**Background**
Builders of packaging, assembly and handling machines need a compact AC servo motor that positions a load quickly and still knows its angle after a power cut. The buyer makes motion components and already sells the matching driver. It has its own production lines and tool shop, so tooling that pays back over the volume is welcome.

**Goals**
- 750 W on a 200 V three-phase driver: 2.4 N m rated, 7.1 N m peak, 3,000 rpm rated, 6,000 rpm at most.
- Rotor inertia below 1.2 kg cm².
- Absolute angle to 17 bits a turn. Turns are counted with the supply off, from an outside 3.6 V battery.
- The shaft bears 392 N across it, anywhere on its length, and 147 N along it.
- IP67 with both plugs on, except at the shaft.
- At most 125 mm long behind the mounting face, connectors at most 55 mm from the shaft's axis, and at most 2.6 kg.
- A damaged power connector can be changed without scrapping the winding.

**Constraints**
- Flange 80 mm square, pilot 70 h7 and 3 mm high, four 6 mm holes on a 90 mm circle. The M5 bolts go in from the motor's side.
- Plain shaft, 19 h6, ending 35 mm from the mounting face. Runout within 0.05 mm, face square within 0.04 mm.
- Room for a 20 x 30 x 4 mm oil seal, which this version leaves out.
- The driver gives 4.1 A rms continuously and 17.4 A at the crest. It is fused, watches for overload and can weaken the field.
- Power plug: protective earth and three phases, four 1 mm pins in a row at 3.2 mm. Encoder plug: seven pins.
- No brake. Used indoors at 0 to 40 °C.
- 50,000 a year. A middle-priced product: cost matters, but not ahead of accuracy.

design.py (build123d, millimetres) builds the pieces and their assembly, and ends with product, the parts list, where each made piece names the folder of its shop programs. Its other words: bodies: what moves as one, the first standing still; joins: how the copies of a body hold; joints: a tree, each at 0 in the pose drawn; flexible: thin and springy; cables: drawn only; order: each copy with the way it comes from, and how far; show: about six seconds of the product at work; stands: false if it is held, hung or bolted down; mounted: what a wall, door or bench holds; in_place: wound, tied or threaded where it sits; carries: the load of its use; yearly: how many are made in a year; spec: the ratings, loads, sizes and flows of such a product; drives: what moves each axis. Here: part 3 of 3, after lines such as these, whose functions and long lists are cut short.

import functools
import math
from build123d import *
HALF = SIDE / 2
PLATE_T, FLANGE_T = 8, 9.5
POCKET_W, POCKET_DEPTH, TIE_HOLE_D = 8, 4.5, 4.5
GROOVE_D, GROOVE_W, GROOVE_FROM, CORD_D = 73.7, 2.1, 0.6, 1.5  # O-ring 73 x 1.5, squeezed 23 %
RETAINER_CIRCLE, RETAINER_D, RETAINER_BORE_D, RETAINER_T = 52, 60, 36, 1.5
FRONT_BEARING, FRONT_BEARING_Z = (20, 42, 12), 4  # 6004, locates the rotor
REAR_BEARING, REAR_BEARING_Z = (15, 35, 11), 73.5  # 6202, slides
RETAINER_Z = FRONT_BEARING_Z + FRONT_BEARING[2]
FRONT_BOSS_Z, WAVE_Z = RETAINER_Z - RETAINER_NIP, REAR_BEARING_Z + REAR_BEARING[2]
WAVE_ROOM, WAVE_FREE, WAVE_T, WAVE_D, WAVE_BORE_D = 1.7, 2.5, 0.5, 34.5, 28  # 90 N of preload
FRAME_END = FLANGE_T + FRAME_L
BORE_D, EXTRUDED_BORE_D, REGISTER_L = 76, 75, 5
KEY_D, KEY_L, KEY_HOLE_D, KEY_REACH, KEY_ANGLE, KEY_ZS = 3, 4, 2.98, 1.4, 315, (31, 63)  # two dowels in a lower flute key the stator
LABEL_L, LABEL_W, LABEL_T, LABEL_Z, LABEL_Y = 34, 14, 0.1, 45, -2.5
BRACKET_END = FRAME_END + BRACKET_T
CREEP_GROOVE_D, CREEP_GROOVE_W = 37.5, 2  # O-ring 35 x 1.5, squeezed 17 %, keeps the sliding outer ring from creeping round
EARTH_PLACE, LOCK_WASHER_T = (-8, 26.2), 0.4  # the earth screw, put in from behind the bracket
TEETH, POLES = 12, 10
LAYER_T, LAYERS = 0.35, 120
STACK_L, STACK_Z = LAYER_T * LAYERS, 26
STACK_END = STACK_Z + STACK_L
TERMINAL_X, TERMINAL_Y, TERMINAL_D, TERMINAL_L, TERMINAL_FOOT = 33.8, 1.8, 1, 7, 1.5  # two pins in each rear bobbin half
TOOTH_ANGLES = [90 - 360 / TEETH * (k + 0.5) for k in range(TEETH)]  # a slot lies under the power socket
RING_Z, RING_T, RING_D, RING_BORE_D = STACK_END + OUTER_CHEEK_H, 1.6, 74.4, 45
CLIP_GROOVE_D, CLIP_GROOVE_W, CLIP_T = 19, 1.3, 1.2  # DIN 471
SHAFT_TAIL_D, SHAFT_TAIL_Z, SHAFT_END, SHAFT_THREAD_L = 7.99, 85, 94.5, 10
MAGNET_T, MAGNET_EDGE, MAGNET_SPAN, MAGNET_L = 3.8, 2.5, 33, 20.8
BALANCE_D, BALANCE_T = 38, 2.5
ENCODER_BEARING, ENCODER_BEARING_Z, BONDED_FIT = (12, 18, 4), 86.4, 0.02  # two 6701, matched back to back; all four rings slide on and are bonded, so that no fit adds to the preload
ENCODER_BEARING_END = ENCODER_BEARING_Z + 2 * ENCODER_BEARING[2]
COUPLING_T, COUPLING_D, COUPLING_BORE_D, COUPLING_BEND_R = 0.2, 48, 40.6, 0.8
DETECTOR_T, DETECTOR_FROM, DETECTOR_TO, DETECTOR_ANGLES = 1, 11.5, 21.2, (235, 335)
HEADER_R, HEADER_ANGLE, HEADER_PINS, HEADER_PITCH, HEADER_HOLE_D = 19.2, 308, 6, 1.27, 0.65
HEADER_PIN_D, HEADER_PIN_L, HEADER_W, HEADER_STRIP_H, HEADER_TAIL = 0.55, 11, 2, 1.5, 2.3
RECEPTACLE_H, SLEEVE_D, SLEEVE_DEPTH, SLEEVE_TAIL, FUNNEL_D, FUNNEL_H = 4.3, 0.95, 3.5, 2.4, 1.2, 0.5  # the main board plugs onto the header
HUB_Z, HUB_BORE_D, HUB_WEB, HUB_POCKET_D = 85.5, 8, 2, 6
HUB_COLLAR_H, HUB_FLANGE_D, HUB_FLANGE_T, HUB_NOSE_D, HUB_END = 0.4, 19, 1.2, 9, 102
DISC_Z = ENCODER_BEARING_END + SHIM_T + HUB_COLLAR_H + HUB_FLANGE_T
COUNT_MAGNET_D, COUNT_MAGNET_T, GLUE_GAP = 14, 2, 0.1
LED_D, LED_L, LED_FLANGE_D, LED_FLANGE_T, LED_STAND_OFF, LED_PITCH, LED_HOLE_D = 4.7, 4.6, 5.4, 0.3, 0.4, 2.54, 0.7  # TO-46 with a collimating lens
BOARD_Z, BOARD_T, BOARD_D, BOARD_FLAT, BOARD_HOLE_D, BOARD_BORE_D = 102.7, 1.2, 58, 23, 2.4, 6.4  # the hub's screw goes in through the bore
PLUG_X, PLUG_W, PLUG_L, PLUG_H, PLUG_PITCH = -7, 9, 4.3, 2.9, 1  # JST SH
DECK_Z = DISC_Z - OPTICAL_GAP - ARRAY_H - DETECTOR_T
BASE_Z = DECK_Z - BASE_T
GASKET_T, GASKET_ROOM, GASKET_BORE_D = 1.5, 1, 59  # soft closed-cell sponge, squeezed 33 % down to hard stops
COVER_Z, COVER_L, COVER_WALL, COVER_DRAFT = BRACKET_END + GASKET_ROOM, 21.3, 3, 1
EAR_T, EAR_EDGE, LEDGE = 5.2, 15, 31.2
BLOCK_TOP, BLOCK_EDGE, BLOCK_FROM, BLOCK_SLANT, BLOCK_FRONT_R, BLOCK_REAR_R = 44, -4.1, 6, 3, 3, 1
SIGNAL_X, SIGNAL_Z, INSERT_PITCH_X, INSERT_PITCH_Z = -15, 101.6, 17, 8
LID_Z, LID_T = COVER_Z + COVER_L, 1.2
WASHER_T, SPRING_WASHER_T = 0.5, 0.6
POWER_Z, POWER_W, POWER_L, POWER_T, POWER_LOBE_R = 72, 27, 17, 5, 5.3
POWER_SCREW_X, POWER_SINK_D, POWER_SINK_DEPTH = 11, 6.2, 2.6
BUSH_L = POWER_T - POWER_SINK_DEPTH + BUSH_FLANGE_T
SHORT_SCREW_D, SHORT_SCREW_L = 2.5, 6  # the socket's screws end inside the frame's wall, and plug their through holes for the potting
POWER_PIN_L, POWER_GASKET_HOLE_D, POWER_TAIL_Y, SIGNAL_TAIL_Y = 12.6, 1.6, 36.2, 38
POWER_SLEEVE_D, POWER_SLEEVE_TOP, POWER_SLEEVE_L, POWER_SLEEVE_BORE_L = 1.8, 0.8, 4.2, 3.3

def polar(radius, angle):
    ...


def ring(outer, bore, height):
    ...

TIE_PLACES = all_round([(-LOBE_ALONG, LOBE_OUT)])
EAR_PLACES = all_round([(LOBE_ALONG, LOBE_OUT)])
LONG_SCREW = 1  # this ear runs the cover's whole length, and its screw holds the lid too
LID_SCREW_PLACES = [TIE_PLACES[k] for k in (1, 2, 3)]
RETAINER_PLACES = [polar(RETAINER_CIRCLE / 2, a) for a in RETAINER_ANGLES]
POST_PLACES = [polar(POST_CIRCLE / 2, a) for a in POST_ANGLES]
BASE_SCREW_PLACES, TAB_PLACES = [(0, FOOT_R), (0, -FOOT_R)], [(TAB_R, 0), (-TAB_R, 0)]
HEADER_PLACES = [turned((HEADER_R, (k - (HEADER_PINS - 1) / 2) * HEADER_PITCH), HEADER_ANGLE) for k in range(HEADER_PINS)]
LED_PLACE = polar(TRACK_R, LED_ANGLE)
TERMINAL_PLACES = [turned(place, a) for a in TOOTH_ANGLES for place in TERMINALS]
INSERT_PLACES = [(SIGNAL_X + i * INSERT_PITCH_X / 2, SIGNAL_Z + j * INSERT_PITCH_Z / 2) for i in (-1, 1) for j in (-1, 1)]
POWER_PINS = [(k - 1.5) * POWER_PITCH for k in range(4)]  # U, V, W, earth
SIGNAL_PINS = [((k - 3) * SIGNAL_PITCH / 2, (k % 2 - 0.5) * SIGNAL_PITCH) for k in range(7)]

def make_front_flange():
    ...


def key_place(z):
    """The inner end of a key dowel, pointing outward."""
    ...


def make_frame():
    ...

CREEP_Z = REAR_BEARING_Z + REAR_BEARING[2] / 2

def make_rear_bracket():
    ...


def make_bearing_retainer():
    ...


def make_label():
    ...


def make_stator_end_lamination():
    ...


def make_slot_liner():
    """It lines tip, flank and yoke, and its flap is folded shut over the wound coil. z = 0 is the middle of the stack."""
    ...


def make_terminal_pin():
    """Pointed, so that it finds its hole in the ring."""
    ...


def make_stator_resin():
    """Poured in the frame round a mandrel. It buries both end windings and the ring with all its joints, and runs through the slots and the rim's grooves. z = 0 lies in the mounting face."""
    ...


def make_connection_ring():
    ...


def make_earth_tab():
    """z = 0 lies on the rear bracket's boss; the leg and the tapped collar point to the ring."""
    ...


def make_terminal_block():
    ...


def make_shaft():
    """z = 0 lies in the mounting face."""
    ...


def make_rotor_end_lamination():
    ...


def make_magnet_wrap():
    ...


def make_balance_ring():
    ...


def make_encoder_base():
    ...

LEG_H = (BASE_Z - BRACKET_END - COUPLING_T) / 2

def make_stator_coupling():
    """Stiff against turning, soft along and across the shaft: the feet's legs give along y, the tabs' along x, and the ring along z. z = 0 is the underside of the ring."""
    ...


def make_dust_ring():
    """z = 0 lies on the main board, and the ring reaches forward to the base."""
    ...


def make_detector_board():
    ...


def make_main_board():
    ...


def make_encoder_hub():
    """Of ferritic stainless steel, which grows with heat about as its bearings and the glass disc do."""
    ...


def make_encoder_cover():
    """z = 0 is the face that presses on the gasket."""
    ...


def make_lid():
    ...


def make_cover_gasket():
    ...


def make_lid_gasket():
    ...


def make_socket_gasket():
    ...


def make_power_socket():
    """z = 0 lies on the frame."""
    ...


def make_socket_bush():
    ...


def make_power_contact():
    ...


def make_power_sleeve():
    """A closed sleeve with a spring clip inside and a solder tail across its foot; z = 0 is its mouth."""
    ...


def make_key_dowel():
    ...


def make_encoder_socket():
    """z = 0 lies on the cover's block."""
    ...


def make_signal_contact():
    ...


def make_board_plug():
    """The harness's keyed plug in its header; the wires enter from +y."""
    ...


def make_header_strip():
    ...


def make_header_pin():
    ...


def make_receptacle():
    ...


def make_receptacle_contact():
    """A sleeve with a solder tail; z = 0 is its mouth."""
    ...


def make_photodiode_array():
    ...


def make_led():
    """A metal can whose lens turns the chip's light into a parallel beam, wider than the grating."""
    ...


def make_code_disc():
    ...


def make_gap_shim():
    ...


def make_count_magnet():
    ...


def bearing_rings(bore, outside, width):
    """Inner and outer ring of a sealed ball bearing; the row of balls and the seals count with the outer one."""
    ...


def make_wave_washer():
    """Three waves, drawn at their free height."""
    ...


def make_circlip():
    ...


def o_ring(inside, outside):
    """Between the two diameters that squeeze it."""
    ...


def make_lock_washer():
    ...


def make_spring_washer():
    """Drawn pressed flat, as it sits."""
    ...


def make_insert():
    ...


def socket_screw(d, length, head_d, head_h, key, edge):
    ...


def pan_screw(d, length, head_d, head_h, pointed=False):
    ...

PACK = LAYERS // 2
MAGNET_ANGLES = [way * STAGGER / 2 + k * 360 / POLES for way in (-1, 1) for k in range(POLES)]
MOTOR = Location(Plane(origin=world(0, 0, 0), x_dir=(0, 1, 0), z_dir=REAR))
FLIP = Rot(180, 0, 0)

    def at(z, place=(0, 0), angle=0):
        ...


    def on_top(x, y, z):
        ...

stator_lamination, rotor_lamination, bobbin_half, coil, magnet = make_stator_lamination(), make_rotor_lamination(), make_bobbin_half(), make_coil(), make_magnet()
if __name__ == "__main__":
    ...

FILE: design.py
    stator_end_lamination, rotor_end_lamination, slot_liner, terminal_pin = make_stator_end_lamination(), make_rotor_end_lamination(), make_slot_liner(), make_terminal_pin()
    key_dowel, power_sleeve, socket_bush = make_key_dowel(), make_power_sleeve(), make_socket_bush()
    balance_ring, frame_seal, insert, power_contact, signal_contact = make_balance_ring(), o_ring(GROOVE_D, BORE_D), make_insert(), make_power_contact(), make_signal_contact()
    header_pin, receptacle_contact, washer = make_header_pin(), make_receptacle_contact(), ring(6, 2.7, WASHER_T)
    (front_inner, front_outer), (rear_inner, rear_outer) = bearing_rings(*FRONT_BEARING), bearing_rings(*REAR_BEARING)
    encoder_inner, encoder_outer = bearing_rings(*ENCODER_BEARING)
    front_screw, rear_screw, button_screw = socket_screw(4, 16, 7, 4, 3, 0.4), socket_screw(4, 12, 7, 2.8, 2.5, 0.4), socket_screw(3, 8, 5.7, 1.65, 2, 1.4)
    short_screw, ear_screw = pan_screw(SHORT_SCREW_D, SHORT_SCREW_L, 5, 2.1), pan_screw(2.5, 10, 5, 2.1)
    encoder_screw, lid_screw = (pan_screw(2.2, length, 4.2, 1.8, pointed=True) for length in (6.5, 9.5))
    middle, groove, squeeze = STACK_Z + STACK_L / 2, GROOVE_FROM + GROOVE_W / 2, (GASKET_T - GASKET_ROOM) / 2
    pack_ends, encoder_bearings = (at(STACK_Z), at(STACK_END) * FLIP), (ENCODER_BEARING_Z, ENCODER_BEARING_Z + ENCODER_BEARING[2])

    assembly = Compound(children=[
        at(0) * make_front_flange(),  # Front flange-1
        at(FLANGE_T) * make_frame(),  # Frame-1
        at(FRAME_END) * make_rear_bracket(),  # Rear bracket-1
        *[at(POCKET_DEPTH, place) * FLIP * front_screw for place in TIE_PLACES],  # Front screw
        *[at(BRACKET_END, place) * rear_screw for place in TIE_PLACES],  # Rear screw
        *[at(z) * frame_seal for z in (FLANGE_T + groove, FRAME_END - groove)],  # O-ring
        at(LABEL_Z, (-HALF, LABEL_Y)) * Rot(0, -90, 0) * make_label(),  # Label-1
        *[MOTOR * key_place(z) * key_dowel for z in KEY_ZS],  # Key dowel
        *[at(STACK_Z + k * LAYER_T, angle=a) * stator_lamination for a in TOOTH_ANGLES for k in range(LAYERS - 1)],  # Stator lamination
        *[at(STACK_END - LAYER_T, angle=a) * stator_end_lamination for a in TOOTH_ANGLES],  # Stator end lamination
        *[side * slot_liner for a in TOOTH_ANGLES for side in (at(middle, angle=a), at(middle, angle=a) * FLIP)],  # Slot liner
        *[end * bobbin_half for a in TOOTH_ANGLES for end in (at(STACK_END, angle=a), at(STACK_Z, angle=a) * FLIP)],  # Bobbin half
        *[at(middle, angle=a) * coil for a in TOOTH_ANGLES],  # Coil
        *[at(STACK_END + TERMINAL_FOOT, place) * terminal_pin for place in TERMINAL_PLACES],  # Terminal pin
        at(0) * make_stator_resin(),  # Stator resin-1
        at(RING_Z) * make_connection_ring(),  # Connection ring-1
        at(0) * make_shaft(),  # Shaft-1
        *[end * Pos(0, 0, k * LAYER_T) * rotor_lamination for end in pack_ends for k in range(PACK - 1)],  # Rotor lamination
        *[end * Pos(0, 0, (PACK - 1) * LAYER_T) * rotor_end_lamination for end in pack_ends],  # Rotor end lamination
        *[at(STACK_Z if k < POLES else STACK_END - MAGNET_L, angle=a) * magnet for k, a in enumerate(MAGNET_ANGLES)],  # Magnet
        at(STACK_Z) * make_magnet_wrap(),  # Magnet wrap-1
        *[end * balance_ring for end in (at(STACK_Z) * FLIP, at(STACK_END) * Pos(0, 0, BALANCE_T) * FLIP)],  # Balance ring
        at(FRONT_BEARING_Z) * front_inner,  # Front bearing inner-1
        at(FRONT_BEARING_Z) * front_outer,  # Front bearing outer-1
        at(FRONT_BEARING_Z - CLIP_T) * make_circlip(),  # Circlip-1
        at(RETAINER_Z) * make_bearing_retainer(),  # Bearing retainer-1
        *[at(RETAINER_Z + RETAINER_T, place) * button_screw for place in RETAINER_PLACES],  # Retainer screw
        at(REAR_BEARING_Z) * rear_inner,  # Rear bearing inner-1
        at(REAR_BEARING_Z) * rear_outer,  # Rear bearing outer-1
        at(WAVE_Z + WAVE_ROOM / 2) * make_wave_washer(),  # Wave washer-1
        at(CREEP_Z) * o_ring(REAR_BEARING[1], CREEP_GROOVE_D),  # Creep ring-1
        at(FRAME_END, EARTH_PLACE) * FLIP * make_earth_tab(),  # Earth tab-1
        at(BRACKET_END, EARTH_PLACE) * make_lock_washer(),  # Lock washer-1
        at(BRACKET_END + LOCK_WASHER_T, EARTH_PLACE) * button_screw,  # Earth screw-1
        on_top(0, HALF, POWER_Z) * make_terminal_block(),  # Terminal block-1
        *[on_top(x, HALF - POWER_SLEEVE_TOP, POWER_Z) * power_sleeve for x in POWER_PINS],  # Power sleeve
        on_top(0, HALF - squeeze, POWER_Z) * make_socket_gasket(),  # Socket gasket-1
        on_top(0, HALF, POWER_Z) * make_power_socket(),  # Power socket-1
        *[on_top(x, POWER_TAIL_Y, POWER_Z) * power_contact for x in POWER_PINS],  # Power contact
        *[on_top(x, HALF, POWER_Z) * socket_bush for x in (-POWER_SCREW_X, POWER_SCREW_X)],  # Socket bush
        *[on_top(x, HALF + BUSH_L, POWER_Z) * short_screw for x in (-POWER_SCREW_X, POWER_SCREW_X)],  # Socket screw
        at(BRACKET_END + LEG_H) * make_stator_coupling(),  # Stator coupling-1
        *[at(BRACKET_END + COUPLING_T, place) * short_screw for place in BASE_SCREW_PLACES],  # Base screw
        *[at(BASE_Z - COUPLING_T, place) * FLIP * encoder_screw for place in TAB_PLACES],  # Coupling screw
        at(BASE_Z) * make_encoder_base(),  # Encoder base-1
        *[at(z) * encoder_inner for z in encoder_bearings],  # Encoder bearing inner
        *[at(z) * encoder_outer for z in encoder_bearings],  # Encoder bearing outer
        at(ENCODER_BEARING_END) * make_gap_shim(),  # Gap shim-1
        at(DECK_Z) * make_detector_board(),  # Detector board-1
        at(DECK_Z + DETECTOR_T, LED_PLACE) * make_photodiode_array(),  # Photodiode array-1
        at(DECK_Z + DETECTOR_T, polar(HEADER_R, HEADER_ANGLE), HEADER_ANGLE) * make_header_strip(),  # Header strip-1
        *[at(DECK_Z + DETECTOR_T - HEADER_TAIL, place) * header_pin for place in HEADER_PLACES],  # Header pin
        at(HUB_Z) * make_encoder_hub(),  # Encoder hub-1
        at(SHAFT_END + HUB_WEB) * socket_screw(3, 10, 5.5, 3, 2.5, 0.3),  # Hub screw-1
        at(DISC_Z) * make_code_disc(),  # Code disc-1
        at(HUB_END - COUNT_MAGNET_T) * make_count_magnet(),  # Count magnet-1
        at(BOARD_Z) * make_dust_ring(),  # Dust ring-1
        at(BOARD_Z) * make_main_board(),  # Main board-1
        at(BOARD_Z - RECEPTACLE_H, polar(HEADER_R, HEADER_ANGLE), HEADER_ANGLE) * make_receptacle(),  # Receptacle-1
        *[at(BOARD_Z - RECEPTACLE_H + FUNNEL_H, place) * receptacle_contact for place in HEADER_PLACES],  # Receptacle contact
        at(BOARD_Z - LED_STAND_OFF, LED_PLACE) * FLIP * make_led(),  # LED-1
        at(BOARD_Z + BOARD_T, (PLUG_X, BOARD_FLAT - 0.5)) * make_board_plug(),  # Board plug-1
        *[at(BOARD_Z + BOARD_T, place) * encoder_screw for place in POST_PLACES],  # Board screw
        at(BRACKET_END - squeeze) * make_cover_gasket(),  # Cover gasket-1
        at(COVER_Z) * make_encoder_cover(),  # Encoder cover-1
        *[at(COVER_Z + EAR_T, place) * ear_screw for k, place in enumerate(EAR_PLACES) if k != LONG_SCREW],  # Ear screw
        *[on_top(x, BLOCK_TOP, z) * insert for x, z in INSERT_PLACES],  # Insert
        on_top(SIGNAL_X, BLOCK_TOP, SIGNAL_Z) * make_encoder_socket(),  # Encoder socket-1
        *[on_top(SIGNAL_X + x, SIGNAL_TAIL_Y, SIGNAL_Z - y) * signal_contact for x, y in SIGNAL_PINS],  # Signal contact
        at(LID_Z - GASKET_ROOM - squeeze) * make_lid_gasket(),  # Lid gasket-1
        at(LID_Z) * make_lid(),  # Lid-1
        *[at(LID_Z + LID_T, place) * lid_screw for place in LID_SCREW_PLACES],  # Lid screw
        at(LID_Z + LID_T, EAR_PLACES[LONG_SCREW]) * washer,  # Washer-1
        at(LID_Z + LID_T + WASHER_T, EAR_PLACES[LONG_SCREW]) * make_spring_washer(),  # Spring washer-1
        at(LID_Z + LID_T + WASHER_T + SPRING_WASHER_T, EAR_PLACES[LONG_SCREW]) * pan_screw(2.5, 30, 5, 2.1),  # Long screw-1
    ])
